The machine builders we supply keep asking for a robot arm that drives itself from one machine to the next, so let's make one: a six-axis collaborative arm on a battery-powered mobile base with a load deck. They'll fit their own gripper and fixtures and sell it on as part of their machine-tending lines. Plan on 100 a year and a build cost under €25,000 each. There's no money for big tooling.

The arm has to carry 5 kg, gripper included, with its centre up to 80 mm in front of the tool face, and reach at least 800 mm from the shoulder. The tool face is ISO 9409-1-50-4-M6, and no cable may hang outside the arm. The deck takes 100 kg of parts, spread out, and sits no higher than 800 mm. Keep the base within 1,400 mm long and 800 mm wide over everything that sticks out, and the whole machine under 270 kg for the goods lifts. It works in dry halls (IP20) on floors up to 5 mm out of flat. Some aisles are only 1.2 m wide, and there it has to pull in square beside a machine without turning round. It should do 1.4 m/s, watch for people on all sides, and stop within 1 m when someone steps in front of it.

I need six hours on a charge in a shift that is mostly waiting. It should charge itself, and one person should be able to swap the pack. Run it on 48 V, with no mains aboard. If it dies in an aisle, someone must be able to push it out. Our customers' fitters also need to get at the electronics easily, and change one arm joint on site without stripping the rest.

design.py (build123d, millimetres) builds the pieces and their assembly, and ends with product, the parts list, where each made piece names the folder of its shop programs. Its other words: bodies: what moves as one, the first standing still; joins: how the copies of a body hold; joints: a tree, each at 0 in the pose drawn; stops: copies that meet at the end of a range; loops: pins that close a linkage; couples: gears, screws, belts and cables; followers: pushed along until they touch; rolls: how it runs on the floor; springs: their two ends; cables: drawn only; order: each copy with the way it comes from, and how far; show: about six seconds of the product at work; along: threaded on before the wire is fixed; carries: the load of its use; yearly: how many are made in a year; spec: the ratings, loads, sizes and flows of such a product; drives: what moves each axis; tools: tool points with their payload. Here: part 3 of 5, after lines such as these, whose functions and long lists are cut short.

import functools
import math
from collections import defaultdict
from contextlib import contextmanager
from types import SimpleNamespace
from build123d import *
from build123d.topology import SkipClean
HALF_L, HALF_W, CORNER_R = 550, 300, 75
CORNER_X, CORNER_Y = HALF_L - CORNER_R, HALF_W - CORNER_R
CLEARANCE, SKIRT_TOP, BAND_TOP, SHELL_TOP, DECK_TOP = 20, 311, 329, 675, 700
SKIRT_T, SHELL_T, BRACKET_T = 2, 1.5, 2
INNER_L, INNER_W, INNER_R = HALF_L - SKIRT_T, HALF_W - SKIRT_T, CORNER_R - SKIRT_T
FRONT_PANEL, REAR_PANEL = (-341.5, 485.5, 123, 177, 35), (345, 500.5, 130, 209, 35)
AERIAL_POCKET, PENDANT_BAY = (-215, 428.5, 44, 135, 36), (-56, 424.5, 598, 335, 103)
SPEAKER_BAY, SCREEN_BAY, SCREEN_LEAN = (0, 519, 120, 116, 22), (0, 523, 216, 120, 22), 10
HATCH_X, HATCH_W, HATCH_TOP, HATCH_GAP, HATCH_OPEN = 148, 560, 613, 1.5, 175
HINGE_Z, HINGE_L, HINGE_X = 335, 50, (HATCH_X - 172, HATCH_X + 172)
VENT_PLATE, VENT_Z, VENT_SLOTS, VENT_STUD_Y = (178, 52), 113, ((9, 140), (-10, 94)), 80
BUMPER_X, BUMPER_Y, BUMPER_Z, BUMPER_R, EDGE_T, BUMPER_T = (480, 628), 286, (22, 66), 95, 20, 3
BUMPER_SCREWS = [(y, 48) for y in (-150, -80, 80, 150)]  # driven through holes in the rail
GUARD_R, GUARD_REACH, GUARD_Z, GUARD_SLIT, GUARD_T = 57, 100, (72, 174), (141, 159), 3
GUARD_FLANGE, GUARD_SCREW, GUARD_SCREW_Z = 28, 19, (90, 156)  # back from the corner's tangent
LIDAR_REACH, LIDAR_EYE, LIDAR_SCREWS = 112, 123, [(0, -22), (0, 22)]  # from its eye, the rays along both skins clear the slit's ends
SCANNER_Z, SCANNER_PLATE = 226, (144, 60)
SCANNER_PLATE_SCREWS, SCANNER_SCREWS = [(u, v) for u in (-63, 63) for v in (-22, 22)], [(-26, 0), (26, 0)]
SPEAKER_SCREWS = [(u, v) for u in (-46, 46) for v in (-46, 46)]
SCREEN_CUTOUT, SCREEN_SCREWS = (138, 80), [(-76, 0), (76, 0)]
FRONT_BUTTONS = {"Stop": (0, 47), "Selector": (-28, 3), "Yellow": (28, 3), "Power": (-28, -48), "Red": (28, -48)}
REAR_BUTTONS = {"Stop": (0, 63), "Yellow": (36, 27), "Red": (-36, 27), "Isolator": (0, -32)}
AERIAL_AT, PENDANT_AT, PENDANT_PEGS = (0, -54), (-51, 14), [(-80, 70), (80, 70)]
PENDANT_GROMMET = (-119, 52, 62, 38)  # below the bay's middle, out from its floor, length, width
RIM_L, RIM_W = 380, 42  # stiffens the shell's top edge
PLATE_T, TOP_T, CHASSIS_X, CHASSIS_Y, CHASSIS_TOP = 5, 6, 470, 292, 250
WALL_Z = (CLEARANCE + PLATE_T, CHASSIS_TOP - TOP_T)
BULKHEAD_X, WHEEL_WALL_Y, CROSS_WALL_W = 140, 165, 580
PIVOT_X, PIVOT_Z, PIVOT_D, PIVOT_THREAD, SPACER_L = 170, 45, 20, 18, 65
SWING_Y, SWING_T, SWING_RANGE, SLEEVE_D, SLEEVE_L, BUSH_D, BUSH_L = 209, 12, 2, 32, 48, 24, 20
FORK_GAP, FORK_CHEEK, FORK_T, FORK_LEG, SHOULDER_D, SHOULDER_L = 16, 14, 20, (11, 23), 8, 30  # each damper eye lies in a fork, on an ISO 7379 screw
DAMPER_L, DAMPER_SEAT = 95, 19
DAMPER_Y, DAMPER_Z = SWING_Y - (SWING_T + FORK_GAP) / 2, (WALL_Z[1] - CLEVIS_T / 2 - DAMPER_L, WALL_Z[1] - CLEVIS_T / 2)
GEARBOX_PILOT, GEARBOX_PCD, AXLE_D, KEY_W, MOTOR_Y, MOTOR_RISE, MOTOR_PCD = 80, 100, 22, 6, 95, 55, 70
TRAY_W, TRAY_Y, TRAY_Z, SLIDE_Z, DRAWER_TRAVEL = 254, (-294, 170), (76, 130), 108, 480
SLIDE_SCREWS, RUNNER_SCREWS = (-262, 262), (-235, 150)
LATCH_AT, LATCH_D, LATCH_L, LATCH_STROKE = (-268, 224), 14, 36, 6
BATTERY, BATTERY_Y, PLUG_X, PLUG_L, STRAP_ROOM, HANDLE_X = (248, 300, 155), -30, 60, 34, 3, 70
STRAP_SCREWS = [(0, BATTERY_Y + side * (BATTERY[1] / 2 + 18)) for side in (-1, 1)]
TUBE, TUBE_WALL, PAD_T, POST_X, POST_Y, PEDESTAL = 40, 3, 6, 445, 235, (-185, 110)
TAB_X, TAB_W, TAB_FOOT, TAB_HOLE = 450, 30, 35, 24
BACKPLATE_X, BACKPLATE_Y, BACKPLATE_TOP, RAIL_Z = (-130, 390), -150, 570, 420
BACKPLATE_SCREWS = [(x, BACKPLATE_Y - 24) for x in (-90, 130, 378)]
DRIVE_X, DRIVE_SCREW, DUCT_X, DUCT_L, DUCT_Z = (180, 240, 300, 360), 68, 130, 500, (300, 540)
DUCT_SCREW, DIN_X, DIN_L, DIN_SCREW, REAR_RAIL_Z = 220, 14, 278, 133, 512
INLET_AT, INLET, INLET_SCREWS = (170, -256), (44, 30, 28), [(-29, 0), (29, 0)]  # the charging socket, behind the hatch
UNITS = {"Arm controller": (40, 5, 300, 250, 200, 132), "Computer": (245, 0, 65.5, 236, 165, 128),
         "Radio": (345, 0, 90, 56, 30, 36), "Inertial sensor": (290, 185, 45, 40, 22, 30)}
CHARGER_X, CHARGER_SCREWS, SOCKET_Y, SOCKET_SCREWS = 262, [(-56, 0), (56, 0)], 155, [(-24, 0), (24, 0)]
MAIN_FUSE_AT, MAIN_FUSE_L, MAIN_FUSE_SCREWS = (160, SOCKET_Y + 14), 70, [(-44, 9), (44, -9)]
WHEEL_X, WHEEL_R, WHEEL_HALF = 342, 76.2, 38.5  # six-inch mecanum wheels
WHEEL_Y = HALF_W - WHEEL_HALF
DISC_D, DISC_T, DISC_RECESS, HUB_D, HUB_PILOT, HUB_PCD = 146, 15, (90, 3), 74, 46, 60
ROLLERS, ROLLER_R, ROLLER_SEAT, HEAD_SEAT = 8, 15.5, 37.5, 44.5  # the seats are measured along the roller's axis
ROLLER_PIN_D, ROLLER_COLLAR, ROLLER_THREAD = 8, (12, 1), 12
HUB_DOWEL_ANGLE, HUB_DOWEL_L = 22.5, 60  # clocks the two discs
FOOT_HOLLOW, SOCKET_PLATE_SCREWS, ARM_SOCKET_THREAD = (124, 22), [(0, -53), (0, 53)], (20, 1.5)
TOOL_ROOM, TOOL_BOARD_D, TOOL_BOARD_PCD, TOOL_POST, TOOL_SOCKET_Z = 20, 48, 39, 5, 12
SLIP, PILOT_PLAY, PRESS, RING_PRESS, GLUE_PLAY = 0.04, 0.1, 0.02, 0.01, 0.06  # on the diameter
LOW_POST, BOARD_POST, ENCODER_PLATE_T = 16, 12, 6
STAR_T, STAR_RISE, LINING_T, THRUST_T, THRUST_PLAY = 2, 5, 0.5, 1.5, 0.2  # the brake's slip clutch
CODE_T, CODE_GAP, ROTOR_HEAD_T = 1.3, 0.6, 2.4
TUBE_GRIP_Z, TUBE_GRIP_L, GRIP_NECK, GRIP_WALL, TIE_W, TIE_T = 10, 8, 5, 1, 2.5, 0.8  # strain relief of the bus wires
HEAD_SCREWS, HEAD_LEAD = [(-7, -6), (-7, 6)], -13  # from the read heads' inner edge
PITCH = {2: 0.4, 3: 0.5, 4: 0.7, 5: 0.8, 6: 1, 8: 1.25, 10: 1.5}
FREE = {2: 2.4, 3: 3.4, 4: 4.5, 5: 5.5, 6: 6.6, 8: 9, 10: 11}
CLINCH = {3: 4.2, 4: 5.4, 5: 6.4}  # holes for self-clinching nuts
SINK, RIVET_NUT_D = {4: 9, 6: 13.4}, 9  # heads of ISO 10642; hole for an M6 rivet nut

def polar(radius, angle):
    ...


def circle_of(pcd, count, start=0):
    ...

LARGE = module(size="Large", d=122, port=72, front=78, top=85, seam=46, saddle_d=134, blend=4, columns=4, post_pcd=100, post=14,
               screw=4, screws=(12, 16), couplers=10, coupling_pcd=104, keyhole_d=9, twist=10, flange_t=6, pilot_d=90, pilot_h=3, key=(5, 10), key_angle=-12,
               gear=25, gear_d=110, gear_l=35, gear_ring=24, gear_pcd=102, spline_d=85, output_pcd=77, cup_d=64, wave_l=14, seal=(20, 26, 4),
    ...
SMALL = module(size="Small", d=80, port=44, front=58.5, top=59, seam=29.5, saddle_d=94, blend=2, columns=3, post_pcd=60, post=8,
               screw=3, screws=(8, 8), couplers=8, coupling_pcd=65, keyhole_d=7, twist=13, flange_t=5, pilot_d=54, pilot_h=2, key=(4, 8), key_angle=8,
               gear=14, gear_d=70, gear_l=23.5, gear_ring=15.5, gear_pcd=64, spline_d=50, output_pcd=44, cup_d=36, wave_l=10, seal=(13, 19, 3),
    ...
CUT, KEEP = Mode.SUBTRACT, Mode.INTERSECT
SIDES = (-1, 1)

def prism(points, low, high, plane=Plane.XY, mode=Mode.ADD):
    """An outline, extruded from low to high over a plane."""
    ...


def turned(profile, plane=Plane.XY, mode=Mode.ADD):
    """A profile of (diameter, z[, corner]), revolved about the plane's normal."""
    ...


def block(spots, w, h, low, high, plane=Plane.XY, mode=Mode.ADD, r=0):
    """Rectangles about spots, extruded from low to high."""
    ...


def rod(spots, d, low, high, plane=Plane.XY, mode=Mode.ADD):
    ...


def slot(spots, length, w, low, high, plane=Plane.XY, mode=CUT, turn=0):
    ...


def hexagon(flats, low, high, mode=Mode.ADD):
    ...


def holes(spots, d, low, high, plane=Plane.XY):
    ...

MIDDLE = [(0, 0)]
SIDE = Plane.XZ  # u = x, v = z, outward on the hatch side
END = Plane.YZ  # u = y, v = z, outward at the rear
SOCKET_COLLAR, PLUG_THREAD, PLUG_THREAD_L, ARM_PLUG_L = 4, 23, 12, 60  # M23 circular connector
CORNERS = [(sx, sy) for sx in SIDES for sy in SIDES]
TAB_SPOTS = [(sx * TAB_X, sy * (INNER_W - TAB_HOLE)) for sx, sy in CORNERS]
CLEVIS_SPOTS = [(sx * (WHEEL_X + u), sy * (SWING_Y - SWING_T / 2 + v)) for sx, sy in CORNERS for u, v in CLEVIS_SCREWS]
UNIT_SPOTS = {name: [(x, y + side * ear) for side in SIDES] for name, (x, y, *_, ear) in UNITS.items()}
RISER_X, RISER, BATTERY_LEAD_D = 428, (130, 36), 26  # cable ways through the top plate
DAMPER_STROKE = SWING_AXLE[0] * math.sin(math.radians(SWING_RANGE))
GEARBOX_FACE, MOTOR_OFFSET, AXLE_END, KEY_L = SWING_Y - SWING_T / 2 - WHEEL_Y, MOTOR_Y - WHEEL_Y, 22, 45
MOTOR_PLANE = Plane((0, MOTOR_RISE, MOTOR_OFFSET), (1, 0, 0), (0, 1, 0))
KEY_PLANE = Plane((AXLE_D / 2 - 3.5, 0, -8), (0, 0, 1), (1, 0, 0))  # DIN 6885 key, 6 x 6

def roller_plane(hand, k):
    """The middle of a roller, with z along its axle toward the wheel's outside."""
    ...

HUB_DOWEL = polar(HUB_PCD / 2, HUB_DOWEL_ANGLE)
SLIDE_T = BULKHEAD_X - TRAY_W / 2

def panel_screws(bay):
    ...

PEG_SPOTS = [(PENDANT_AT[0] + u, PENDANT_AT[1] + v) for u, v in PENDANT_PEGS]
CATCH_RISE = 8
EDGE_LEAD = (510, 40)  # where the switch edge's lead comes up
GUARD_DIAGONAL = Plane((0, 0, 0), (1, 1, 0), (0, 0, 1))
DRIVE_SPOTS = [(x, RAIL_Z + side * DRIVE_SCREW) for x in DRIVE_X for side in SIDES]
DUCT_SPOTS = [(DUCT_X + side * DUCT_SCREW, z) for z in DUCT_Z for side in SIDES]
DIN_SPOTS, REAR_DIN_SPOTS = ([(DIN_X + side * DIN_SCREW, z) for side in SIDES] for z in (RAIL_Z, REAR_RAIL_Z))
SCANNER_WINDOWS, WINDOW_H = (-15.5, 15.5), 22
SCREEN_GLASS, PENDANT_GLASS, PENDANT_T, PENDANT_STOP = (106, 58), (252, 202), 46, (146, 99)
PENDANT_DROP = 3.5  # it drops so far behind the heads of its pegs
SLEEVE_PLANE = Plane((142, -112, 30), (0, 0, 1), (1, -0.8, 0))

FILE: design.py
def make_touch_screen():
    with BuildPart() as part:
        block(MIDDLE, 164, 98, 0, 8, r=4)
        block(MIDDLE, SCREEN_CUTOUT[0] - 2, SCREEN_CUTOUT[1] - 2, -32, 0, r=2)
        block(MIDDLE, 146, 88, 4, 8, mode=CUT, r=2)
        block(MIDDLE, 130, 76, 4, 7, r=1)  # the bezel, in a groove of the frame
        block(MIDDLE, *SCREEN_GLASS, 5.5, 8, mode=CUT)
        holes(SCREEN_SCREWS, 3, 0, 6)
    return part.part


def make_pendant():
    """Waisted and scalloped for the fingers, with the cable's sleeve at its lower corner."""
    half = [(140, -123, 10), (167, -70, 10), (148, -40, 20), (148, 42, 20), (167, 80, 10), (167, 123, 14)]
    with BuildPart() as part:
        prism(half + [(-u, v, r) for u, v, r in half[::-1]], 0, PENDANT_T)
        chamfer(part.edges().group_by(Axis.Z)[-1], 4)
        holes(GridLocations(2 * 168, 28, 2, 3).local_locations, 48, 0, PENDANT_T)
        turned([(0, -15), (24, -15), (18, 72), (0, 72)], SLEEVE_PLANE)
        block(MIDDLE, *PENDANT_GLASS, PENDANT_T - 3, PENDANT_T, mode=CUT)
        rod([(-PENDANT_STOP[0], PENDANT_STOP[1])], 20, PENDANT_T, PENDANT_T + 3)
        for d, low, high in ((17, 0, 5), (25, 5, 12)):
            holes([(u, v - PENDANT_DROP) for u, v in PENDANT_PEGS], d, low, high)
    return part.part


def make_peg():
    with BuildPart() as part:
        turned([(5, 0), (20, 0), (20, 4), (10, 4), (10, 10), (16, 10), (16, 14, -1), (0, 14), (0, 9), (5, 9)])
    return part.part


def make_grommet():
    _, _, length, w = PENDANT_GROMMET
    with BuildPart() as part:
        slot(MIDDLE, length, w, 0, SHELL_T + 2, mode=Mode.ADD)
        slot(MIDDLE, length + 7, w + 7, -2, 0, mode=Mode.ADD)
        holes(MIDDLE, 12, -2, SHELL_T + 2)
    return part.part


def mushroom(d, stem):
    with BuildPart() as part:
        turned([(0, 0), (0.6 * d, 0), (0.6 * d, stem), (d, stem), (d, stem + 9, 4), (0, stem + 11)])
    return part.part


BEZEL_H, NECK_L, BLOCK_L = 10, 12, 40


def make_stop_bezel():
    with BuildPart() as part:
        turned([(0, -NECK_L), (22, -NECK_L), (22, 0), (60, 0), (60, 1.5), (32, 1.5), (30, BEZEL_H), (0, BEZEL_H)])
    return part.part


def legend_holder():
    block([(0, -17)], 28, 26, 0, 2.5, r=1)
    block([(0, -22)], 23, 11, 1.5, 2.5, mode=CUT)


def make_button_bezel():
    with BuildPart() as part:
        turned([(0, -NECK_L), (22, -NECK_L), (22, 0), (30, 0), (29, BEZEL_H, -1), (0, BEZEL_H)])
        legend_holder()
    return part.part


def make_button_cap():
    with BuildPart() as part:
        turned([(0, 0), (25, 0), (25, 4, 1.5), (0, 4)])
    return part.part


def make_selector_knob():
    with BuildPart() as part:
        rod(MIDDLE, 25, 0, 3)
        slot(MIDDLE, 32, 7, 3, 17, mode=Mode.ADD, turn=-50)
    return part.part


def square_switch(w, h, legend):
    with BuildPart() as part:
        rod(MIDDLE, 22, -NECK_L, 0)
        block(MIDDLE, w, h, 0, BEZEL_H, r=2)
        prism([(4 - h / 2, BEZEL_H), (h / 2 - 4, BEZEL_H), (h / 2 - 4, BEZEL_H + 5), (0, BEZEL_H + 2), (4 - h / 2, BEZEL_H + 2)], 4 - w / 2, w / 2 - 4, END)
        if legend:
            legend_holder()
    return part.part


def switch_block(w):
    with BuildPart() as part:
        block(MIDDLE, w, w, -BLOCK_L, 0, r=6)
        holes(MIDDLE, 22, -NECK_L, 0)
    return part.part


def make_aerial():
    """A bulkhead foot with a knuckle; the whip leans out of its pocket."""
    with BuildPart() as part:
        turned([(0, -10), (6, -10), (6, 0), (14, 0), (14, 30, 4), (0, 30)])
        turned([(0, 0), (11, 0), (7, 36), (2.5, 40), (2.5, 66), (8, 66), (8, 82), (2.5, 82), (2.5, 128), (4, 128), (4, 137), (0, 137)], Plane((0, 0, 21), (1, 0, 0), (0, *polar(1, 11))))
    return part.part


def cased_unit(name):
    """A case with a flange at each side, and cooling slots on top."""
    _, _, length, w, high, ear = UNITS[name]
    with BuildPart() as part:
        block(MIDDLE, length, w, 0, high, r=3)
        block(MIDDLE, length - 10, 2 * ear + 14, 0, 3, r=3)
        block(GridLocations(length / 8, 1, 7, 1).local_locations, length / 20, w - 16, high - 2, high, mode=CUT)
        holes([(0, side * ear) for side in SIDES], FREE[5], 0, 3)
    return part.part


DRIVE_H, DEVICE_H = 120, 90


def make_servo_drive():
    with BuildPart() as part:
        block(MIDDLE, 44, DRIVE_H, 0, 100, r=2)
        block(MIDDLE, 40, 2 * DRIVE_SCREW + 14, 0, 3, r=3)
        block([(0, v) for v in (-35, 0, 35)], 12, 24, 94, 100, mode=CUT)
        holes([(0, side * DRIVE_SCREW) for side in SIDES], FREE[4], 0, 3)
    return part.part


def make_top_hat_rail():
    """EN 60715, 35 x 7.5."""
    half = [(13.5, 0), (13.5, 6.5), (17.5, 6.5), (17.5, 7.5), (12.5, 7.5), (12.5, 1)]
    with BuildPart() as part:
        prism(half + [(-u, v) for u, v in half[::-1]], -DIN_L / 2, DIN_L / 2, END)
        holes([(side * DIN_SCREW, 0) for side in SIDES], FREE[4], 0, 1)
    return part.part


def rail_device(w, depth):
    """Its foot clips round the top-hat rail."""
    half = [(DEVICE_H / 2, 4), (DEVICE_H / 2, depth - 15), (23, depth - 15), (23, depth)]
    foot = [(15.5, 4), (15.5, 6.5), (17.5, 6.5), (17.5, 7.5)]
    with BuildPart() as part:
        prism(half + [(-u, v) for u, v in half[::-1]], -w / 2, w / 2, END)
        prism(foot + [(-u, v) for u, v in foot[::-1]], -w / 2, w / 2, END, CUT)
    return part.part


def make_loom_tie():
    with BuildPart() as part:
        block([(0, -27.5)], 61, 55, -2.4, 2.4, END, r=3)
        block(MIDDLE, 25, 25, -1.5, 0)
        block([(0, -27.5)], 58, 52, -3, 3, END, CUT, r=1.5)
    return part.part


def make_wire_duct():
    with BuildPart() as part:
        prism([(-20, 0), (20, 0), (20, 80), (18.5, 80), (18.5, 2), (-18.5, 2), (-18.5, 80), (-20, 80)], -DUCT_L / 2, DUCT_L / 2, END)
        block(GridLocations(20, 1, 24, 1).local_locations, 14, 44, 8, 80, mode=CUT)
        holes([(side * DUCT_SCREW, 0) for side in SIDES], FREE[4], 0, 2)
    return part.part


# ================================================================ standard parts
HEADS = {"ISO4762": {2: (3.8, 2, 1.5), 3: (5.5, 3, 2.5), 4: (7, 4, 3), 5: (8.5, 5, 4), 6: (10, 6, 5), 8: (13, 8, 6)},
         "ISO7380": {3: (5.7, 1.65, 2), 4: (7.6, 2.2, 2.5), 5: (9.5, 2.75, 3), 8: (14, 4.4, 5), 10: (17.5, 5.5, 6)},
         "ISO10642": {4: (SINK[4], 2.5, 2.5), 6: (SINK[6], 3.7, 4)},
         "ISO4017": {3: (5.5, 2, 0), 4: (7, 2.8, 0)}}


def screw(standard, size, length):
    d, high, key = HEADS[standard][size]
    shank = [(0, -length), (size, -length, -0.1 * size), (size, 0)]
    with BuildPart() as part:
        if standard == "ISO4017":
            turned(shank + [(0, 0)])
            hexagon(d, 0, high)
        elif standard == "ISO10642":
            turned(shank[:2] + [(size, -high), (d, 0), (0, 0)])
            hexagon(key, -0.6 * high, 0, CUT)
        else:
            head = [(d, high, -0.1 * high)] if standard == "ISO4762" else [(d, 0.15 * high), (0.85 * d, 0.55 * high), (0.45 * d, high)]
            turned(shank + [(d, 0), *head, (0, high)])
            hexagon(key, 0.45 * high, high, CUT)
    return part.part


def nut(size, flats, high):
    with BuildPart() as part:
        hexagon(flats, 0, high)
        holes(MIDDLE, size, 0, high)
    return part.part


def lock_nut(size, flats, high, overall):
    with BuildPart() as part:
        add(nut(size, flats, high))
        turned([(size, high), (flats - 0.5, high), (flats - 1.5, overall), (size, overall)])
    return part.part


def clinch_nut(size, d, high):
    with BuildPart() as part:
        turned([(size, -0.9), (CLINCH[size], -0.9), (CLINCH[size], 0), (d, 0), (d, high), (size, high)])
    return part.part


def pin(d, length):
    with BuildPart() as part:
        turned([(0, 0), (d, 0), (d, length, -0.1 * d), (0, length)])
    return part.part


def set_screw(size, length):
    with BuildPart() as part:
        turned([(0, -length), (size, -length, -0.1 * size), (size, 0), (0, 0)])
        hexagon(size / 2, -size / 2, 0, CUT)
    return part.part


def race(sizes, outer):
    bore, d, w = sizes
    pitch, rim = bore + 0.32 * (d - bore) + 0.1 * outer, d if outer else bore
    with BuildPart() as part:
        turned([(rim, 0), (pitch, 0), (pitch, w / 2 - 1), (pitch - 2, w / 2), (pitch, w / 2 + 1), (pitch, w), (rim, w)])
    return part.part


# ================================================================ list of pieces
ARM_ORANGE, ORANGE, GREY, BLACK = "#ee4a1c paint", "#f56a30 paint", "#4c4c4e paint", "#1e1e20 paint"
STEEL, SHEET, ALUMINIUM = "mild steel S235", "steel DC01", "aluminium 6061-T6"
pieces = {}


def made(material, finish, *names):
    for name in names:
        pieces[name] = {"folder": name.lower().replace(" ", "_"), "material": material, "finish": finish}


def bought(name, sold_as, finish, material, grams, *threads):
    pieces[name] = {"bought": sold_as, "finish": finish, "material": material, "grams": grams}
    if threads:
        pieces[name]["threads"] = sum(threads, [])


def thread(spots, size, start, end, plane=Plane.XY, male=False, pitch=None):
    return [{"male": male, "d": size, "pitch": pitch or PITCH[size], "from": plane.from_local_coords((u, v, start)), "to": plane.from_local_coords((u, v, end))} for u, v in spots]


made(STEEL, "#b4401a paint", "Floor plate", "Top plate", "Bulkhead", "End wall", "Wheel wall", "Damper fork", "Swing arm", "Pivot sleeve", "Grip hood")
made(STEEL, "zinc steel", "Damper clevis", "Skirt spacer")
made(STEEL, BLACK, "Post", "Post pad", "Long rail", "Cross rail", "Lamp bracket", "Arm plate", "Battery tray", "Tray front", "Grip shelf", "Battery strap", "Battery key", "Backplate fork", "Socket plate")
made(STEEL, "#38383a paint", "Bumper plate", "Bumper rail", "Guard wall", "Guard floor", "Guard lid")
made(SHEET, GREY, "Drawer skirt", "Pendant skirt", "Skirt nose", "Skirt brow", "Recess liner", "Skirt tab", "End ledge", "Long ledge", "Short ledge", "Drawer front")
made(STEEL, GREY, "Pull bar")
made(SHEET, ORANGE, "Hatch shell", "Pendant shell", "Front shell", "Rear shell", "Front panel", "Rear panel", "Front button plate", "Rear button plate",
     "Aerial pocket", "Pendant bay", "Shell leg", "Shell rim", "Hatch sill", "Hatch", "Vent plate")
made(SHEET, "#38383a paint", "Speaker bay", "Screen bay")
made("galvanised steel DX51D", "zinc steel", "Backplate")
made("stainless steel 304", "stainless steel", "Scanner plate", "Hub washer")
made("steel C45", "steel", "Pivot shaft")
made("acrylic", "white plastic", "Front band", "Rear band")
made(ALUMINIUM, BLACK, "Deck", "Deck lid", "Deck corner")
made("aluminium 6063-T6", BLACK, "Deck side", "Deck end", "Deck bearer")
made(ALUMINIUM, "aluminium", "Right wheel disc", "Left wheel disc", "Wheel hub")
made(ALUMINIUM, "polished aluminium", "Foot", "Tool end")
made(ALUMINIUM, ARM_ORANGE, "Arm end", "Upper tube", "Fore tube", "Wrist end")
made("aluminium A356", ARM_ORANGE, "Elbow")
made("alloy steel 42CrMo4", "steel", "Brake pin")
made("spring steel", "steel", "Brake spring")
made("FR4", "green plastic", "Tool board")
for m in (LARGE, SMALL):
    made("aluminium A356", ARM_ORANGE, f"{m.size} housing")
    made("PC-ABS", "#2c2c2e plastic", f"{m.size} cap")
    made("aluminium 7075-T6", "black anodised aluminium", f"{m.size} output flange")
    made("alloy steel 42CrMo4", "steel", f"{m.size} rotor shaft", f"{m.size} pin guide")
    made("aluminium 7075-T6", "aluminium", f"{m.size} output tube")
    made(ALUMINIUM, "aluminium", f"{m.size} bearing plate", f"{m.size} encoder plate")
    made("steel C45", "steel", f"{m.size} brake star", f"{m.size} rotor sleeve")
    made("spring steel", "steel", f"{m.size} thrust washer", f"{m.size} bearing cover")
    made("FR4", "green plastic", f"{m.size} drive board")
    made("acetal (POM)", "#ee4a1c plastic", f"{m.size} sliding ring")
    made("rubber NBR", "black rubber", f"{m.size} band")
    made("foam", "black rubber", f"{m.size} cap gasket")
    gear = f"strain wave reducer, high-torque hat type, size {m.gear}, 100:1, with crossed roller bearing and seal"
    motor = f"frameless brushless motor {m.stator_d} x {m.stack} mm, 48 V {m.watts} W, {m.motor_torque} N m continuous"
    bought(f"{m.size} flexspline", gear, "steel", "steel", m.grams[0])
    bought(f"{m.size} circular spline", gear, "steel", "steel", m.grams[1], thread(m.output_screws, m.screw, m.out, m.out + 2.5 * m.screw))
    bought(f"{m.size} wave generator", gear, "steel", "steel", m.grams[2])
    bought(f"{m.size} stator", motor, "copper", "steel", m.grams[3])
    bought(f"{m.size} rotor", motor, "blackened steel", "steel", m.grams[4])
    bought(f"{m.size} circlip", f"circlip DIN 471 {m.star_bore} x {m.clip[1]}", "blackened steel", "spring steel", 1)
    pieces[f"{m.size} circlip"]["flexible"] = pieces[f"{m.size} sliding ring"]["flexible"] = True
    bought(f"{m.size} rotor seal", "radial lip seal G {} x {} x {}, NBR".format(*m.seal), "black rubber", "rubber NBR", 1)
    bought(f"{m.size} coupling key", "parallel key DIN 6885 B {0} x {0} x {1}".format(*m.key), "steel", "steel", m.key[0] - 3)
    bought(f"{m.size} wave spring", f"wave spring washer for a {m.bearing[1]} mm bearing, 2.5 free, {m.preload} N as fitted", "steel", "spring steel", 1)
    bought(f"{m.size} clutch washer", "hardened support washer DIN 988 S {} x {} x {}".format(m.star_bore, *m.backing), "steel", "spring steel", 5 if m is LARGE else 2)
    bought(f"{m.size} lining", "friction ring for a torque limiter {} x {} x {}, organic, dry friction 0.35".format(*m.lining, LINING_T), "brown plastic", "friction lining", 0.5 if m is LARGE else 0.2)
    bought(f"{m.size} board grip", f"slit sleeve grommet for a {m.board_hole} hole", "black rubber", "rubber", 1 if m is LARGE else 0.5)
    bought(f"{m.size} tube grip", f"slit cable clamping insert, for a bore of {m.grip_bore}", "black rubber", "rubber", 1 if m is LARGE else 0.4)
    bought(f"{m.size} grip tie", f"cable tie {TIE_W} wide", "white plastic", "PA6", 0.1)
    bought(f"{m.size} rotor code disc", f"absolute encoder disc with hub, bore {m.code_bore}", "blackened steel", "stainless steel", 12 if m is LARGE else 7)
    bought(f"{m.size} output code ring", f"absolute encoder magnet ring, bore {m.tail[0]}", "blackened steel", "stainless steel", 9)
bought("Large clutch spring", "four disc springs 34.6 x 22.4 x 0.5, two nested pairs face to face, 3.4 free, 235 N as fitted", "blackened steel", "spring steel", 9)

bought("Small clutch spring", "four disc springs 25.7 x 14.3 x 0.4, face to face, 3.6 free, 62 N as fitted", "blackened steel", "spring steel", 4.5)
for name in ("Large lead sleeve", "Small lead sleeve", "Encoder lead sleeve"):
    bought(name, "silicone insulating sleeve 4.5 x 5.8, for the " + name.lower()[:-7] + "s", "white plastic", "silicone", 0.3)
for number in ("6805", "6802", "6800"):  # sealed on both sides
    pieces[f"Bearing {number} inner"], pieces[f"Bearing {number} outer"] = {"bought": f"BEARING {number}"}, {"bought": f"BEARING {number}"}
for length, stud in ((TOOL_POST, 5), (LOW_POST, 5), (BOARD_POST, 10), (SMALL.post, 6), (LARGE.post, 6)):
    bought(f"Standoff {length}x{stud}", f"hexagon spacer M3, male and female, {length} long, stud {stud}", "brass", "brass", 0.2 * length,
           thread(MIDDLE, 3, 0, -stud, male=True), thread(MIDDLE, 3, length, max(length - 10, 0.5)))
bought("Rotor read head", "absolute encoder read head, 14 bit, 3.3 V", "black plastic", "plastic", 2, thread(HEAD_SCREWS, 2, ROTOR_HEAD_T, 0))
bought("Output read head", "absolute encoder read head, 17 bit, 3.3 V", "black plastic", "plastic", 2)
SOLENOID = "tubular push solenoid 20 mm, 48 ohm, 7 V 1 W held, kicked with 48 V for 0.1 s"
bought("Solenoid", SOLENOID, "zinc steel", "steel", 19, thread(MIDDLE, 6, ENCODER_PLATE_T, 0, male=True))
bought("Plunger", SOLENOID, "steel", "steel", 3)
bought("Arm socket", "keyed M23 panel socket, two 30 A poles and a CAN pair", "chrome", "brass", 45,
       thread(MIDDLE, ARM_SOCKET_THREAD[0], 0, -PLATE_T - 2, male=True, pitch=ARM_SOCKET_THREAD[1]), thread(MIDDLE, PLUG_THREAD, SOCKET_COLLAR, SOCKET_COLLAR + PLUG_THREAD_L, male=True, pitch=1))
bought("Arm plug", "keyed M23 cable plug, two 30 A poles and a CAN pair", "chrome", "brass", 110, thread(MIDDLE, PLUG_THREAD, 0, PLUG_THREAD_L + 1, pitch=1))
bought("Tool socket", "M8 panel socket, 8 pins", "chrome", "brass", 6, thread(MIDDLE, 8, 0, -9, male=True, pitch=1))
bought("Gearbox", "right-angle planetary gearbox, size 90, 15:1", "blackened steel", "steel", 3200, thread(circle_of(MOTOR_PCD, 4, 45), 4, 0, -12, MOTOR_PLANE))
bought("Gearbox shaft", "right-angle planetary gearbox, size 90, 15:1", "steel", "steel", 500, thread(MIDDLE, 8, AXLE_END, AXLE_END - 20))
bought("Gearbox input", "right-angle planetary gearbox, size 90, 15:1", "steel", "steel", 100)
for name, finish, grams in (("Wheel servo", "black paint", 1400), ("Servo rotor", "steel", 400)):
    bought(name, "servo motor 48 V 400 W 3000 rpm with 24 V holding brake and 17-bit encoder", finish, "steel", grams)
bought("Key", "parallel key DIN 6885 A 6 x 6 x 45", "steel", "steel", 12)
ROLLER = "mecanum roller for 1300 N, polyurethane 95 A, on needle and thrust ball bearings and a hardened, ground 8 mm pin"
bought("Roller", ROLLER, "#ee4a1c plastic", "polyurethane", 72)
bought("Roller pin", ROLLER, "steel", "steel", 27, *[thread(MIDDLE, 5, side * ROLLER_SEAT, side * (ROLLER_SEAT - ROLLER_THREAD)) for side in SIDES])
bought("Pivot bush", "sintered bronze bush 20 x 24 x 20", "bronze", "bronze", 20)
bought("Shaft collar", "set collar DIN 705 A 20", "blackened steel", "steel", 52, thread([(0, 7)], 6, 16, PIVOT_D / 2, END))
for name, finish, grams in (("Damper body", "black paint", 110), ("Damper rod", "steel", 70), ("Damper spring", "red paint", 145)):
    bought(name, "coil-over spring damper, 95 between eyes, 95 N/mm, spring 64 free, with bump rubber", finish, "steel", grams)
bought("Shoulder screw", "shoulder screw ISO 7379 8 x 30, M6", "blackened steel", "steel", 19, thread(MIDDLE, 6, 0, -11, male=True))
bought("Slide rail", "heavy drawer slide 550, full extension", "zinc steel", "steel", 600, thread([(x, 0) for x in SLIDE_SCREWS], 4, 0, 6))
bought("Slide runner", "heavy drawer slide 550, full extension", "zinc steel", "steel", 400, thread([(x, 0) for x in RUNNER_SCREWS], 4, SLIDE_T, 6.1))
bought("Battery", "LiFePO4 battery pack 48 V 24 Ah with protection board, thermistor, CAN gauge and two recessed handles", BLACK, "steel", 14000)
bought("Battery socket", "blind-mate battery socket 48 V 100 A with signal pins", "grey plastic", "plastic", 160, thread([(u, 14 + v) for u, v in SOCKET_SCREWS], 5, 0, -12))
bought("Battery pad", "self-adhesive foam strip 30 x 4", "black rubber", "foam", 5)
bought("Main fuse", "covered fuse holder with a 60 A 58 V bolt-down fuse", "black plastic", "plastic", 70)
bought("Latch body", "weld-in spring latch, bevelled 8 mm bolt", "blackened steel", "steel", 28)
bought("Latch bolt", "weld-in spring latch, bevelled 8 mm bolt", "blackened steel", "steel", 18)
bought("Rivet nut", "flush rivet nut M6", "zinc steel", "steel", 4, thread(MIDDLE, 6, 6, 15))  # drawn without its bulge
bought("Charging block", "floor charging contact block 48 V 30 A", "black plastic", "plastic", 250)
bought("Charging contact", "floor charging contact block 48 V 30 A", "copper", "copper", 50)
bought("Charging socket", "keyed two-pole charging socket 58 V 50 A, finger-safe", "blue plastic", "plastic", 60)
bought("Switch edge", "safety switch edge 44 x 20, 24 V, self-adhesive", "#444446 plastic", "rubber EPDM", 450)
bought("Hinge base", "weld-on torque hinge 50, 1.5 N m, opening 175 degrees", ORANGE, "steel", 22)
bought("Hinge leaf", "weld-on torque hinge 50, 1.5 N m, opening 175 degrees", ORANGE, "steel", 16)
bought("Catch", "push-to-open magnetic latch, holds 10 N, throws 25 mm with 20 N", "black plastic", "plastic", 60, thread([(-TAB_HOLE, 0)], 6, 0, -16))
bought("Lidar", "safety lidar, IEC 61496 type 3, 270 degrees, switched fields, two safe outputs, 24 V 6 W", "black plastic", "aluminium", 500, thread(LIDAR_SCREWS, 4, 0, 8))
bought("Scanner", "obstacle scanner, 180 degrees, 24 V 6 W", "black plastic", "plastic", 260, thread(SCANNER_SCREWS, 4, 0, 9))
bought("Scanner window", "obstacle scanner, 180 degrees, 24 V 6 W", "#e02412 plastic", "plastic", 6)
bought("Corner lamp", "red LED signal lamp 24 V 1 W", "#f01446 plastic", "plastic", 50, thread(MIDDLE, 5, 0, -6, male=True))
bought("Light strip", "LED strip in a clear sleeve, 24 V 2 W", "white plastic", "plastic", 10)
bought("Loudspeaker", "voice annunciator loudspeaker 24 V 5 W", "#303032 plastic", "plastic", 300)
bought("Touch screen", "touch panel 4.3 inch, 24 V 5 W", "#a8a8aa plastic", "plastic", 300, thread(SCREEN_SCREWS, 3, 0, 6))
bought("Touch glass", "touch panel 4.3 inch, 24 V 5 W", "#48484a plastic", "glass", 20)
for name, finish, grams in (("Pendant", "#b4b4b6 plastic", 1500), ("Pendant glass", "#606062 plastic", 280), ("Pendant stop", "#f02850 plastic", 20)):
    bought(name, "teach pendant 12 inch with stop button, 24 V 12 W", finish, "plastic", grams)
bought("Peg", "headed hanging peg 16 x 14, M5", "zinc steel", "steel", 18, thread(MIDDLE, 5, 0, 9))
bought("Grommet", "oval push-in grommet 62 x 38, slit, with a 12 hole", "black rubber", "rubber", 14)
bought("Lead grommet", "push-in grommet for a 12 hole", "black rubber", "rubber", 1)
bought("Riser grommet", "push-in edge grommet for a 130 x 36 slot", "black rubber", "rubber", 10)
bought("Battery grommet", "push-in grommet for a 26 hole", "black rubber", "rubber", 3)
NECK = thread(MIDDLE, 22, 0, -NECK_L, male=True, pitch=1)
for kind, sold_as, bezel, knob in (("Stop", "emergency stop button 22 mm", "#e8b414", "#f02850"), ("Yellow", "yellow reset button 22 mm", "#1e1e20", "#f5a028"),
                                   ("Red", "red halt button 22 mm", "#1e1e20", "#f02850"), ("Selector", "mode selector switch 22 mm, three positions", "#1e1e20", "#1e1e20")):
    bought(f"{kind} bezel", sold_as, f"{bezel} plastic", "plastic", 20, NECK)
    bought(f"{kind} knob", sold_as, f"{knob} plastic", "plastic", 8)
bought("Power bezel", "control power rocker 22 mm", "black plastic", "plastic", 25, NECK)
bought("Isolator bezel", "DC isolator 48 V 63 A for a 22 mm hole", "black plastic", "plastic", 40, NECK)
bought("Isolator body", "DC isolator 48 V 63 A for a 22 mm hole", "grey plastic", "plastic", 160, thread(MIDDLE, 22, 0, -NECK_L, pitch=1))
bought("Contact block", "contact block with mounting nut, 22 mm", "grey plastic", "plastic", 35, thread(MIDDLE, 22, 0, -NECK_L, pitch=1))
bought("Aerial", "wireless LAN whip aerial with bulkhead foot", "black plastic", "plastic", 30, thread(MIDDLE, 6, 0, -10, male=True))
bought("Arm controller", "arm controller 48 V 24 A with soft start and fan", "#303032 paint", "steel", 9000)
bought("Computer", "vehicle computer 24 V 40 W", "aluminium", "aluminium", 2000)
bought("Radio", "wireless LAN client 24 V 5 W", "#303032 paint", "aluminium", 250)
bought("Inertial sensor", "inertial sensor 24 V 1 W", "aluminium", "aluminium", 70)
bought("Servo drive", "servo drive 48 V 10 A, 30 A peak, CANopen, safe stop 1 and safe torque off", "#303032 plastic", "aluminium", 450)
bought("Top hat rail", "top-hat rail EN 60715 35 x 7.5", "zinc steel", "steel", 90)
bought("Loom tie", "cable tie on a bonded mount", "black plastic", "PA6", 3)
bought("Wire duct", "slotted wiring duct 40 x 80", "grey plastic", "PVC", 180)
DEVICES = {"Minus block": (18, 90), "Charging relay": (18, 90), "Charging fuse": (9, 90), "Control fuses": (9, 90), "Contactor": (45, 90), "Drive fuses": (22, 90), "Converter": (40, 100), "Safety relay": (35, 100),
           "Precharge relay": (22, 90), "Battery guard": (18, 90), "Brake battery": (68, 100), "Brake relay": (35, 90)}
for name, sold_as, finish, grams in (("Minus block", "distribution terminal 100 A", "blue", 80), ("Charging relay", "DC relay 48 V 40 A, coil 24 V", "grey", 120),
                                     ("Charging fuse", "fuse block, 58 V, with a 30 A fuse", "white", 35), ("Control fuses", "fuse block, 58 V, with a 10 A fuse", "white", 35),
                                     ("Drive fuses", "fuse block, 58 V, with four 15 A fuses and one of 25 A", "white", 110),
                                     ("Contactor", "DC contactor 48 V 80 A with mirror contact, coil 24 V", "grey", 450), ("Converter", "DC converter 48 V to 24 V 10 A", "blue", 650),
                                     ("Precharge relay", "force-guided pre-charge relay 48 V 6 A with a 10 ohm pulse resistor, coil 24 V", "grey", 150),
                                     ("Battery guard", "low-voltage disconnect 48 V 10 A with remote on/off input", "blue", 110),
                                     ("Brake battery", "buffer battery module 24 V 0.8 Ah, sealed lead, with charger, fuse and remote-switched output", "grey", 950),
                                     ("Brake relay", "safe brake relay 24 V 4 A, force-guided, four outputs and a release input", "yellow", 160),
                                     ("Safety relay", "programmable two-channel safety relay 24 V with speed monitor, field switching and delayed outputs", "yellow", 250)):
    bought(name, sold_as + ", with rail clip", finish + " plastic", "plastic", grams)
bought("Link pin", "grooved pin ISO 8740 4 x 8", ARM_ORANGE, "stainless steel", 0.8)
for name, sold_as in (("Lock nut M4", "ISO10511 M4"), ("Nut M6", "ISO4032 M6"), ("Stud", "STUD M4x10"), ("Dowel", "ISO2338 6x24"), ("Hub dowel", "ISO2338 6x60"), ("Set screw", "ISO4026 M6x8")):
    pieces[name] = {"bought": sold_as}

# ================================================================ where each copy goes, in the order of assembly
X, Y, Z = Vector(1, 0, 0), Vector(0, 1, 0), Vector(0, 0, 1)
FLIP, ENDS = Rot(180, 0, 0), (Rot(0, 0, 0), Rot(0, 0, 180))
SCREW_KINDS = {"Socket": "ISO4762", "Button": "ISO7380", "Hex": "ISO4017", "Countersunk": "ISO10642"}
# Socket screws are class 12.9. Threads without a lock nut are set with removable locking compound, which is not listed as a join
places, bodies = defaultdict(list), defaultdict(list, frame=[])
joins, joints, stops, loops, couples, followers, springs, drives, tyres, cables, order = ([] for _ in range(11))
benches = [order]


def frame(origin, x_dir, z_dir):
    return Plane(origin, x_dir, z_dir).location


def point(place, *spot):
    return (place * Pos(*spot)).position


def normal(place):
    return Plane(place).z_dir


def copy(name, place, body="frame"):
    places[name].append(place)
    bodies[body].append(f"{name}-{len(places[name])}")
    return bodies[body][-1]


def step(names, way, travel, **more):
    benches[-1].append({"put": names, "from": way, "travel": travel, **more} if benches[-1] else {"put": names})
    return names


def fit(name, place, way=Z, travel=60, body="frame", **joined):
    """Adds a copy and its step; weld=, glue=, press= and the like name what it is joined to."""
    (new,) = step([copy(name, place, body)], way, travel)
    joins.extend([new, other, how] for how, others in joined.items() for other in others)
    return new


def screws(kind, size, length, place, spots, z, body="frame", below=False, path=None):
    """Screws whose heads bear at z over a place, or under it. path(u, v) gives the moves out, where one straight move won't do."""
    name = f"{kind} screw M{size}x{length}"
    pieces[name] = {"bought": f"{SCREW_KINDS[kind]} M{size}x{length}"}
    seats = [place * Pos(u, v, z) * Rot(180 * below, 0, 0) for u, v in spots]
    if path:
        benches[-1].extend({"put": [copy(name, seat, body)], "path": path(*spot)} for seat, spot in zip(seats, spots))
    else:
        step([copy(name, seat, body) for seat in seats], normal(seats[0]), length + 3)


def clinch_nuts(size, sheet, place, spots, z, below=True):
    """Pressed into a sheet's face at z over a place; they stand under it, or on it."""
    name = f"Clinch nut M{size}"
    pieces[name] = {"bought": f"CLINCH M{size}"}
    seats = [place * Pos(u, v, z) * Rot(180 * below, 0, 0) for u, v in spots]
    joins.extend([new, sheet, "press"] for new in step([copy(name, seat, next(body for body in bodies if sheet in bodies[body])) for seat in seats], normal(seats[0]), 2))


@contextmanager
def group(name, way, travel, **more):
    """Built aside, then put in as one."""
    benches.append([])
    yield
    steps = benches.pop()
    benches[-1].append({"group": name, "steps": steps})
    step(["@" + name], way, travel, **more)


def joint(name, on, moves, at, axis, kind="hinge", **more):
    joints.append({"name": name, "type": kind, "on": on, "moves": moves, "at": at, "axis": axis, **more})


def fork_place(sx, sy, z):
    """Open toward the pivot, where the damper comes from."""
    return frame((sx * WHEEL_X, sy * (SWING_Y - SWING_T / 2), z), X * sx, Z * (sx * sy))


# ---------------------------------------------------------------- chassis, MIG welded
floor = fit("Floor plate", Pos(0, 0, CLEARANCE))
walls = []
for sx, end in zip((1, -1), ENDS):
    bulkhead = fit("Bulkhead", end * END.offset(BULKHEAD_X).location, Z, 240, weld=[floor])
    wheel_walls = [fit("Wheel wall", end * SIDE.offset(side * (WHEEL_WALL_Y + PLATE_T / 2)).location, Z, 240, weld=[floor, bulkhead]) for side in SIDES]
    walls += [bulkhead, *wheel_walls, fit("End wall", end * END.offset(CHASSIS_X - PLATE_T).location, X * sx, weld=[floor, *wheel_walls])]
top_plate = fit("Top plate", Pos(0, 0, WALL_Z[1]), weld=walls)
fit("Grip hood", Location(), weld=[top_plate])
TOP = Pos(0, 0, CHASSIS_TOP)
for sx, sy in CORNERS:
    fit("Damper clevis", fork_place(sx, sy, DAMPER_Z[1]), Y * sy, 130)
screws("Countersunk", 6, 20, TOP, CLEVIS_SPOTS, 0)

charger = Pos(CHARGER_X, 0, WALL_Z[0])
order.append({"put": [copy("Charging block", charger)] + [copy("Charging contact", charger * Pos(0, side * 20, -PLATE_T)) for side in SIDES], "path": [[0, 0, 80], [300, 0, 0]]})
joins += [[f"Charging contact-{k}", "Charging block-1", "glue"] for k in (1, 2)]  # their maker moulds them in
screws("Button", 5, 12, charger, CHARGER_SCREWS, 7, path=lambda u, v: [Z * 240])
fit("Battery socket", Pos(PLUG_X, SOCKET_Y, WALL_Z[1]), Y, 170)
screws("Socket", 5, 16, TOP * Pos(PLUG_X, SOCKET_Y + 14), SOCKET_SCREWS, 0)
for name, spot in (("Battery grommet", (PLUG_X, SOCKET_Y + 14)), ("Riser grommet", (RISER_X, 0)), ("Riser grommet", (-RISER_X, 0))):
    fit(name, TOP * Pos(*spot), Z, 10, press=[top_plate])
fit("Main fuse", TOP * Pos(*MAIN_FUSE_AT))
screws("Button", 5, 8, TOP * Pos(*MAIN_FUSE_AT), MAIN_FUSE_SCREWS, 3)

# ---------------------------------------------------------------- battery drawer
slides = [frame((sx * BULKHEAD_X, 0, SLIDE_Z), Y, X * -sx) for sx in SIDES]
tray_floor, latch = Pos(0, 0, TRAY_Z[0] + BRACKET_T), frame((BULKHEAD_X - 2 - LATCH_L, *LATCH_AT), Y, X)
with group("battery drawer", -Y, 600):
    tray = fit("Battery tray", Location(), body="drawer")
    fit("Tray front", SIDE.offset(INNER_W).location, -Y, 20, "drawer", weld=[tray])
    fit("Grip shelf", Location(), Z, 60, "drawer", weld=[tray])
    fit("Battery key", tray_floor * Pos(-PLUG_X, BATTERY_Y - (BATTERY[1] + PLUG_L) / 2 - 3), Z, 170, "drawer", weld=[tray])  # a plug weld
    clinch_nuts(4, tray, tray_floor, STRAP_SCREWS, -BRACKET_T)
    for slide in slides:
        step([copy("Slide rail", slide), copy("Slide runner", slide, "drawer")], -normal(slide), 20)
        screws("Button", 4, 8, slide, [(y, 0) for y in RUNNER_SCREWS], SLIDE_T + BRACKET_T, "drawer")
    battery = fit("Battery", tray_floor * Pos(0, BATTERY_Y), Z, 170, "drawer")
    fit("Battery pad", tray_floor * Pos(0, BATTERY_Y, BATTERY[2]), Z, 10, "drawer", glue=[battery])  # the strap squeezes it by a quarter
    fit("Battery strap", tray_floor * Pos(0, BATTERY_Y), Z, 170, "drawer")
    screws("Button", 4, 6, tray_floor, STRAP_SCREWS, BRACKET_T, "drawer")
for slide in slides:
    screws("Button", 4, 10, slide, [(y, 0) for y in SLIDE_SCREWS], -PLATE_T, below=True)
# The latch is welded in with the tray's front, and its bolt rides over the bulkhead as the drawer goes in; here it comes after
latch_body, latch_bolt = copy("Latch body", latch, "drawer"), copy("Latch bolt", latch, "drawer latch")
order.append({"put": [latch_body, latch_bolt], "path": [X * -25, Z * 3, Y * -80]})
joins.append([latch_body, tray, "weld"])
joint("drawer", "frame", "drawer", [0, 0, SLIDE_Z], -Y, "slide", range=[0, DRAWER_TRAVEL], after={"drawer latch": LATCH_STROKE})
joint("drawer latch", "drawer", "drawer latch", latch.position, -X, "slide", range=[0, LATCH_STROKE])  # pulled by a finger through the grip
stops += [{"joint": "drawer latch", "at": at, "between": [latch_bolt, latch_body]} for at in (0, LATCH_STROKE)]
stops += [{"joint": "drawer", "at": at, "between": ["Slide runner-1", "Slide rail-1"]} for at in (0, DRAWER_TRAVEL)]

# ---------------------------------------------------------------- bumpers
for sx, end in zip((1, -1), ENDS):
    with group(f"{'rear' if sx > 0 else 'front'} bumper", X * sx, 60):
        bumper_plate = fit("Bumper plate", end)
        rail = fit("Bumper rail", end, -Z, weld=[bumper_plate])
        fit("Lead grommet", end * Pos(*EDGE_LEAD, BUMPER_Z[1] - BUMPER_T), Z, 10, press=[bumper_plate])
    screws("Socket", 6, 10, end * END.location, BUMPER_SCREWS, CHASSIS_X + BUMPER_T, path=lambda u, v: [X * (160 * sx)])
    fit("Switch edge", end, X * sx, 150, glue=[rail])


# ---------------------------------------------------------------- wheel drives
def wheel_drive(sx, sy):
    corner, out, hand = f"{'rear' if sx > 0 else 'front'} {'right' if sy > 0 else 'left'}", Y * sy, sx * sy
    swing, wheel, rotor, tube, piston = (f"{corner} {word}" for word in ("swing", "wheel", "rotor", "damper", "damper rod"))
    pivot = frame((sx * PIVOT_X, sy * (WHEEL_WALL_Y + PLATE_T + 0.2), PIVOT_Z), X * sx, out)
    centre = Vector(sx * WHEEL_X, sy * WHEEL_Y, WHEEL_R)
    unit, hub_at = frame(centre, X * -sy, out), frame(centre, -Z, out)
    motor = unit * MOTOR_PLANE.location
    with group(swing, out, 260):
        arm = fit("Swing arm", frame((sx * PIVOT_X, sy * SWING_Y, PIVOT_Z), X * sx, Y * -sx), body=swing)
        sleeve = fit("Pivot sleeve", pivot, -out, 40, swing, weld=[arm])
        fit("Damper fork", fork_place(sx, sy, DAMPER_Z[0]), -out, 20, swing, weld=[arm])
        for z, way in ((0, -out), (SLEEVE_L - BUSH_L, out)):
            fit("Pivot bush", pivot * Pos(0, 0, z), way, 25, swing, press=[sleeve])
        _, pinion, axle = step([copy("Gearbox", unit, swing), copy("Gearbox input", motor, rotor), copy("Gearbox shaft", hub_at, wheel)], -out, 120)
        screws("Socket", 6, 20, unit, circle_of(GEARBOX_PCD, 4, 45), GEARBOX_FACE - 10, swing, below=True)
    collar = pivot * Pos(0, 0, SLEEVE_L + 0.2)
    fit("Shaft collar", collar, out, 80)
    fit("Set screw", collar * END.offset((PIVOT_D - SLIP) / 2 + 8).location * Pos(0, 7), X * sx, 10)

    low, high = (Vector(sx * WHEEL_X, sy * DAMPER_Y, z) for z in DAMPER_Z)
    damper = [copy("Damper body", Pos(high), tube), copy("Damper rod", Pos(low), piston), copy("Damper spring", Pos(low + Z * DAMPER_SEAT), tube)]
    order.append({"put": damper, "path": [[0, 0, 3], X * (-sx * 110), out * 130]})
    for eye, body in ((low, swing), (high, "frame")):
        fit("Shoulder screw", frame(eye + out * (FORK_GAP / 2 + SWING_T - SHOULDER_L), X, out), out, 130, body)
    springs.append({"copy": damper[2], "from": [tube, high - Z * DAMPER_SEAT], "to": [piston, low + Z * DAMPER_SEAT]})
    servo = step([copy("Wheel servo", motor, swing), copy("Servo rotor", motor, rotor)], Z, 160)
    screws("Socket", 4, 16, motor, circle_of(MOTOR_PCD, 4, 45), 8, swing)

    fit("Key", hub_at * KEY_PLANE.location, -Z, 10, wheel)
    side = "Right" if hand > 0 else "Left"
    with group(wheel, out, 80):
        fit("Hub dowel", hub_at * Pos(*HUB_DOWEL, -HUB_DOWEL_L / 2), out, 70, wheel, press=[fit("Wheel hub", hub_at, body=wheel)])
        for place in (hub_at, hub_at * Rot(0, 0, 2 * HUB_DOWEL_ANGLE) * FLIP):
            fit(f"{side} wheel disc", place, normal(place), 20, wheel)
            screws("Button", 4, 20, place, circle_of(HUB_PCD, 8), WHEEL_HALF - DISC_RECESS[1], wheel)
        rollers, tyre = [], [wheel]
        for k in range(ROLLERS):
            place = hub_at * roller_plane(hand, k).location
            rollers.append((f"{corner} roller {k + 1}", place))
            tyre.append(copy("Roller", place, rollers[-1][0]))
            step([tyre[-1], copy("Roller pin", place, wheel)], Plane(place).x_dir, 40)
            for end in (place, place * FLIP):
                screws("Button", 5, 16, end, MIDDLE, HEAD_SEAT, wheel)
    fit("Hub washer", hub_at * Pos(0, 0, WHEEL_HALF), out, 10, wheel)
    screws("Button", 8, 35, hub_at, MIDDLE, WHEEL_HALF + 4, wheel)

    joint(swing, "frame", swing, pivot.position, Y * -sx, range=[-SWING_RANGE, SWING_RANGE], holds_by="load")
    joint(tube, "frame", tube, high, Y)
    joint(piston, tube, piston, low, Z, "slide", range=[-DAMPER_STROKE, DAMPER_STROKE])
    joint(wheel, swing, wheel, centre, Y)
    joint(rotor, swing, rotor, motor.position, Z)
    couples.append({"follows": rotor, "drive": wheel, "ratio": 15 * sy, "between": [pinion, axle], "unit": True})
    loops.append({"between": [piston, swing], "at": low, "axis": Y})
    stops.extend({"joint": swing, "at": side * SWING_RANGE, "between": damper[:2]} for side in SIDES)
    drives.append({"joint": wheel, "by": servo, "rated": 18, "peak": 54, "speed": 1200, "brake": True})
    for roller, place in rollers:
        joint(roller, wheel, roller, place.position, normal(place))
    tyres.append(tyre)


step([copy("Pivot shaft", frame((sx * PIVOT_X, 0, PIVOT_Z), X, Y)) for sx in SIDES], Y, 600)
for sx, sy in CORNERS:
    wheel_drive(sx, sy)

# ---------------------------------------------------------------- controls
for name, (x, y, *_) in UNITS.items():
    fit(name, TOP * Pos(x, y), Z, 240)
    screws("Button", 5, 8, TOP, UNIT_SPOTS[name], 3)
fit("Charging socket", TOP * Pos(*INLET_AT))
screws("Button", 5, 8, TOP * Pos(*INLET_AT), INLET_SCREWS, 3)
BACK = SIDE.offset(-BACKPLATE_Y).location
with group("backplate", Z, 240):
    backplate = fit("Backplate", Location())
    clinch_nuts(4, backplate, BACK, DUCT_SPOTS + DRIVE_SPOTS + DIN_SPOTS, -BRACKET_T)
    clinch_nuts(4, backplate, BACK, REAR_DIN_SPOTS, 0, below=False)
screws("Button", 5, 8, TOP, BACKPLATE_SCREWS, BRACKET_T)
step([copy("Wire duct", BACK * Pos(DUCT_X, z)) for z in DUCT_Z] + [copy("Servo drive", BACK * Pos(x, RAIL_Z)) for x in DRIVE_X] + [copy("Top hat rail", BACK * Pos(DIN_X, RAIL_Z))], -Y, 160)
for spots, z, length in ((DUCT_SPOTS, 2, 6), (DRIVE_SPOTS, 3, 8), (DIN_SPOTS, 1, 6)):
    screws("Button", 4, length, BACK, spots, z)
MINUS_X, CHARGING_X, CHARGING_FUSE_X, CONTROL_FUSE_X, FIRST_X, SECOND_X, DRIVE_FUSE_X, PRECHARGE_X, CUTOFF_X, RELAY_X = -100, -80, -64.5, -55.3, -28, 18, 53, 75.5, 96, 123
DEVICE_X = (("Safety relay", RELAY_X), ("Battery guard", CUTOFF_X), ("Precharge relay", PRECHARGE_X), ("Drive fuses", DRIVE_FUSE_X), ("Contactor", SECOND_X), ("Contactor", FIRST_X),
            ("Control fuses", CONTROL_FUSE_X), ("Charging fuse", CHARGING_FUSE_X), ("Charging relay", CHARGING_X), ("Minus block", MINUS_X))
for name, x in DEVICE_X:
    fit(name, BACK * Pos(x, RAIL_Z), -X, x + 160, clamp=["Top hat rail-1"])


def rear_rail(x):
    """On the backplate's other face, under the deck's lid."""
    return frame((x, BACKPLATE_Y + BRACKET_T, REAR_RAIL_Z), -X, Y)


CONVERTER_X, BRAKE_BATTERY_X, BRAKE_RELAY_X = 70, 0, -60
fit("Top hat rail", rear_rail(DIN_X), Y, 20)
screws("Button", 4, 6, BACK, REAR_DIN_SPOTS, -BRACKET_T - 1, below=True)
for name, x in (("Converter", CONVERTER_X), ("Brake battery", BRAKE_BATTERY_X), ("Brake relay", BRAKE_RELAY_X)):
    fit(name, rear_rail(x), -X, x + 170, clamp=["Top hat rail-2"])

# ---------------------------------------------------------------- skirt, TIG welded and ground flush
HATCH_SIDE, PENDANT_SIDE = (end * SIDE.offset(INNER_W).location for end in ENDS)
REAR, FRONT = (end * END.offset(INNER_L).location for end in ENDS)
tab_at = {(sx, sy): frame((sx * TAB_X, sy * INNER_W, CHASSIS_TOP), Y * sy, Z) for sx, sy in CORNERS}
with group("skirt", Z, 580):
    skirts = {-1: fit("Drawer skirt", HATCH_SIDE), 1: fit("Pendant skirt", PENDANT_SIDE, Y)}
    brows, noses, liners, ledges = [], {}, {}, {}
    for sx, end in zip((1, -1), ENDS):
        noses[sx] = fit("Skirt nose", end, X * sx, weld=skirts.values())
        liners[sx] = fit("Recess liner", end, Z, 140, weld=[noses[sx]])
        brows.append(fit("Skirt brow", end, X * sx, 90, weld=[*skirts.values(), liners[sx]]))
        ledges[sx] = fit("End ledge", end, Z, 30, weld=brows[-1:])
    long_ledge = fit("Long ledge", ENDS[1], Z, 30, weld=[skirts[-1]])
    fit("Short ledge", ENDS[0], Z, 30, weld=[skirts[1]])
    for sx, sy in CORNERS:
        fit("Skirt tab", tab_at[sx, sy], Z, 100, weld=[skirts[sy]])
    for sx, end in zip((1, -1), ENDS):
        which, face = "rear" if sx > 0 else "front", end * END.location
        guard = end * Pos(CORNER_X, -CORNER_Y) * Rot(0, 0, -90)
        diagonal = guard * GUARD_DIAGONAL.location
        guard_feet = ((skirts[-sx], end * HATCH_SIDE, CORNER_X - GUARD_SCREW), (noses[sx], end * REAR, GUARD_SCREW - CORNER_Y))
        for sheet, place, u in guard_feet:
            clinch_nuts(4, sheet, place, [(u, z) for z in GUARD_SCREW_Z], 0)
        clinch_nuts(4, liners[sx], face * Pos(0, SCANNER_Z), SCANNER_PLATE_SCREWS, CORNER_X)
        with group(f"{which} guard", Plane(diagonal).x_dir, 120):
            wall = fit("Guard wall", guard)
            fit("Guard floor", diagonal * Pos(0, 0, GUARD_Z[0]), -Z, weld=[wall])
            fit("Guard lid", diagonal * Pos(0, 0, GUARD_Z[1] - GUARD_T), Z, weld=[wall])
            lidar = diagonal * Pos(LIDAR_REACH, 0, GUARD_Z[0] + GUARD_T)
            fit("Lidar", lidar, -Plane(diagonal).x_dir, 120)
            screws("Button", 4, 10, lidar, LIDAR_SCREWS, -GUARD_T, below=True)
        for _, place, u in guard_feet:
            screws("Countersunk", 4, 8, place, [(u, z) for z in GUARD_SCREW_Z], SKIRT_T + GUARD_T)
        studs = [face * Pos(side * VENT_STUD_Y, VENT_Z) for side in SIDES]
        with group(f"{which} vent", X * sx, 20):
            vent = fit("Vent plate", face * Pos(0, VENT_Z, HALF_L))
            for stud in studs:
                fit("Stud", stud * Pos(0, 0, HALF_L + BRACKET_T) * FLIP, X * sx, 15, press=[vent])
        step([copy("Lock nut M4", stud * Pos(0, 0, INNER_L) * FLIP) for stud in studs], X * -sx, 10)
        scanner = face * Pos(0, SCANNER_Z, CORNER_X + SKIRT_T + BRACKET_T)
        with group(f"{which} scanner", X * sx, 90):
            fit("Scanner plate", scanner * Pos(0, 0, -BRACKET_T))
            step([copy("Scanner", scanner)] + [copy("Scanner window", scanner * Pos(0, v)) for v in SCANNER_WINDOWS], X * sx, 20)
            screws("Button", 4, 10, scanner, SCANNER_SCREWS, -BRACKET_T, below=True)
        screws("Button", 4, 6, scanner, SCANNER_PLATE_SCREWS, 0)
for side in (HATCH_SIDE, PENDANT_SIDE):
    for spot in ((-PIVOT_X, PIVOT_Z), (PIVOT_X, PIVOT_Z)):
        fit("Skirt spacer", side * Pos(*spot, -SPACER_L), -Z, 35)
        screws("Button", 10, 80, side, [spot], SKIRT_T)

# ---------------------------------------------------------------- light band, bonded to the skirt and its ledges; the strips shine out through it
STRIP_L, STRIP_Z = 300, (SKIRT_TOP + BAND_TOP) / 2
strips = []
for name, end, brow, ledge, x in (("Rear band", ENDS[0], brows[0], ledges[1], 150), ("Front band", ENDS[1], brows[1], ledges[-1], -283)):
    light_band = fit(name, end, Z, 280, glue=[brow, ledge, long_ledge, *skirts.values()])
    for place in (end * REAR * Pos(0, STRIP_Z) * FLIP, HATCH_SIDE * Pos(x, STRIP_Z) * FLIP):
        fit("Light strip", place, Z, 280, glue=[light_band])
        strips.append(place)


# ---------------------------------------------------------------- shell, TIG welded and ground flush
def bay_floor(wall, bay, turn=1, lean=0):
    u, v, _, _, depth = bay
    return wall * Pos(turn * u, v) * Rot(-lean, 0, 0) * Pos(0, 0, -depth)


BAYS = {"Front panel": (bay_floor(HATCH_SIDE, FRONT_PANEL), "Hatch shell-1"), "Aerial pocket": (bay_floor(HATCH_SIDE, AERIAL_POCKET), "Hatch shell-1"),
        "Rear panel": (bay_floor(PENDANT_SIDE, REAR_PANEL, -1), "Pendant shell-1"), "Pendant bay": (bay_floor(PENDANT_SIDE, PENDANT_BAY, -1), "Pendant shell-1"),
        "Speaker bay": (bay_floor(FRONT, SPEAKER_BAY), "Front shell-1"), "Screen bay": (bay_floor(REAR, SCREEN_BAY, lean=SCREEN_LEAN), "Rear shell-1")}
speaker, screen, pendant_bay = (BAYS[name][0] for name in ("Speaker bay", "Screen bay", "Pendant bay"))
aerial = BAYS["Aerial pocket"][0] * Pos(*AERIAL_AT)
grommet = pendant_bay * frame((PENDANT_BAY[2] / 2, *PENDANT_GROMMET[:2]), Z, X)
buttons = []
with group("shell", Z, 340):
    shells = {-1: fit("Hatch shell", HATCH_SIDE), 1: fit("Pendant shell", PENDANT_SIDE, Y)}
    fit("Rear shell", ENDS[0], X, weld=shells.values())
    fit("Front shell", ENDS[1], -X, weld=shells.values())
    for name, (place, skin) in BAYS.items():
        fit(name, place, -normal(place), weld=[skin])
    for sx, sy in CORNERS:
        fit("Shell leg", tab_at[sx, sy] * Pos(0, 0, BRACKET_T), -Z, weld=[shells[sy]])
    sill = fit("Hatch sill", Pos(HATCH_X, -INNER_W, BAND_TOP), -Z, weld=[shells[-1]])
    catch = frame((HATCH_X, -INNER_W, HATCH_TOP + CATCH_RISE), -Y, Z)
    fit("Skirt tab", catch * FLIP, Z, 70, weld=[shells[-1]])  # this one takes the shell's colour
    for x in HINGE_X:
        base, _ = step([copy("Hinge base", Pos(x, -HALF_W, HINGE_Z)), copy("Hinge leaf", Pos(x, -HALF_W, HINGE_Z), "hatch")], -Y, 30)
        joins.append([base, sill, "weld"])
    fit("Hatch", HATCH_SIDE * Pos(HATCH_X, HINGE_Z), -Y, 30, "hatch", weld=["Hinge leaf-1", "Hinge leaf-2"])
    fit("Catch", catch * Pos(0, 0, -BRACKET_T), Y, 50)
    screws("Socket", 6, 16, catch, [(-TAB_HOLE, 0)], 0)
    for wall, skin, middles in ((HATCH_SIDE, shells[-1], SIDES), (PENDANT_SIDE, shells[1], SIDES), (REAR, "Rear shell-1", [0]), (FRONT, "Front shell-1", [0])):
        for k in middles:
            fit("Shell rim", wall * Pos(k * (RIM_L + 2) / 2, SHELL_TOP - 8, -RIM_W / 2) * Rot(90, 0, 0), Z, 20, weld=[skin])
    clinch_nuts(3, "Speaker bay-1", speaker, SPEAKER_SCREWS, -SHELL_T)
    for which, bay, spots in (("Front", FRONT_PANEL, FRONT_BUTTONS), ("Rear", REAR_PANEL, REAR_BUTTONS)):
        pan, _ = BAYS[f"{which} panel"]
        clinch_nuts(3, f"{which} panel-1", pan, panel_screws(bay), -SHELL_T)
        with group(f"{which.lower()} buttons", normal(pan), 90):
            fit(f"{which} button plate", pan)
            for kind, spot in spots.items():
                place = pan * Pos(*spot, SHELL_T)
                buttons.append((kind, place))
                step([copy(f"{kind} bezel", place)] + [copy(name, place * Pos(0, 0, BEZEL_H)) for name in [f"{kind} knob"] if name in pieces], normal(place), 50)
                fit("Isolator body" if kind == "Isolator" else "Contact block", place * Pos(0, 0, -SHELL_T), -normal(place), 15)
        screws("Button", 3, 5, pan, panel_screws(bay), SHELL_T)
    fit("Aerial", aerial, -Y, 60)
    fit("Nut M6", aerial * Pos(0, 0, -SHELL_T) * FLIP, Y, 12)
    fit("Loudspeaker", speaker, -X, 60)
    screws("Button", 3, 6, speaker, SPEAKER_SCREWS, 3)
    step([copy("Touch screen", screen), copy("Touch glass", screen * Pos(0, 0, 5.5))], normal(screen), 75)
    joins.append(["Touch glass-1", "Touch screen-1", "glue"])
    screws("Button", 3, 6, screen, SCREEN_SCREWS, -SHELL_T, below=True)
    pegs = step([copy("Peg", pendant_bay * Pos(*spot)) for spot in PEG_SPOTS], Y, 110)
    screws("Button", 5, 8, pendant_bay, PEG_SPOTS, -SHELL_T, below=True)
    fit("Grommet", grommet, -normal(grommet), 10, press=["Pendant bay-1"])
screws("Socket", 6, 10, TOP, TAB_SPOTS, 2 * BRACKET_T)
joint("hatch", "frame", "hatch", [HATCH_X, -HALF_W, HINGE_Z], X, range=[0, HATCH_OPEN], holds_by=["Hinge leaf-1", "Hinge base-1"])  # when shut, the magnetic catch holds it until a push frees it
stops += [{"joint": "hatch", "at": 0, "between": ["Hatch-1", "Catch-1"]}, {"joint": "hatch", "at": HATCH_OPEN, "between": ["Hinge leaf-1", "Hinge base-1"]}]

# ---------------------------------------------------------------- upper frame, MIG welded, and deck
RAIL_MID = SHELL_TOP - TUBE / 2
lamps = []
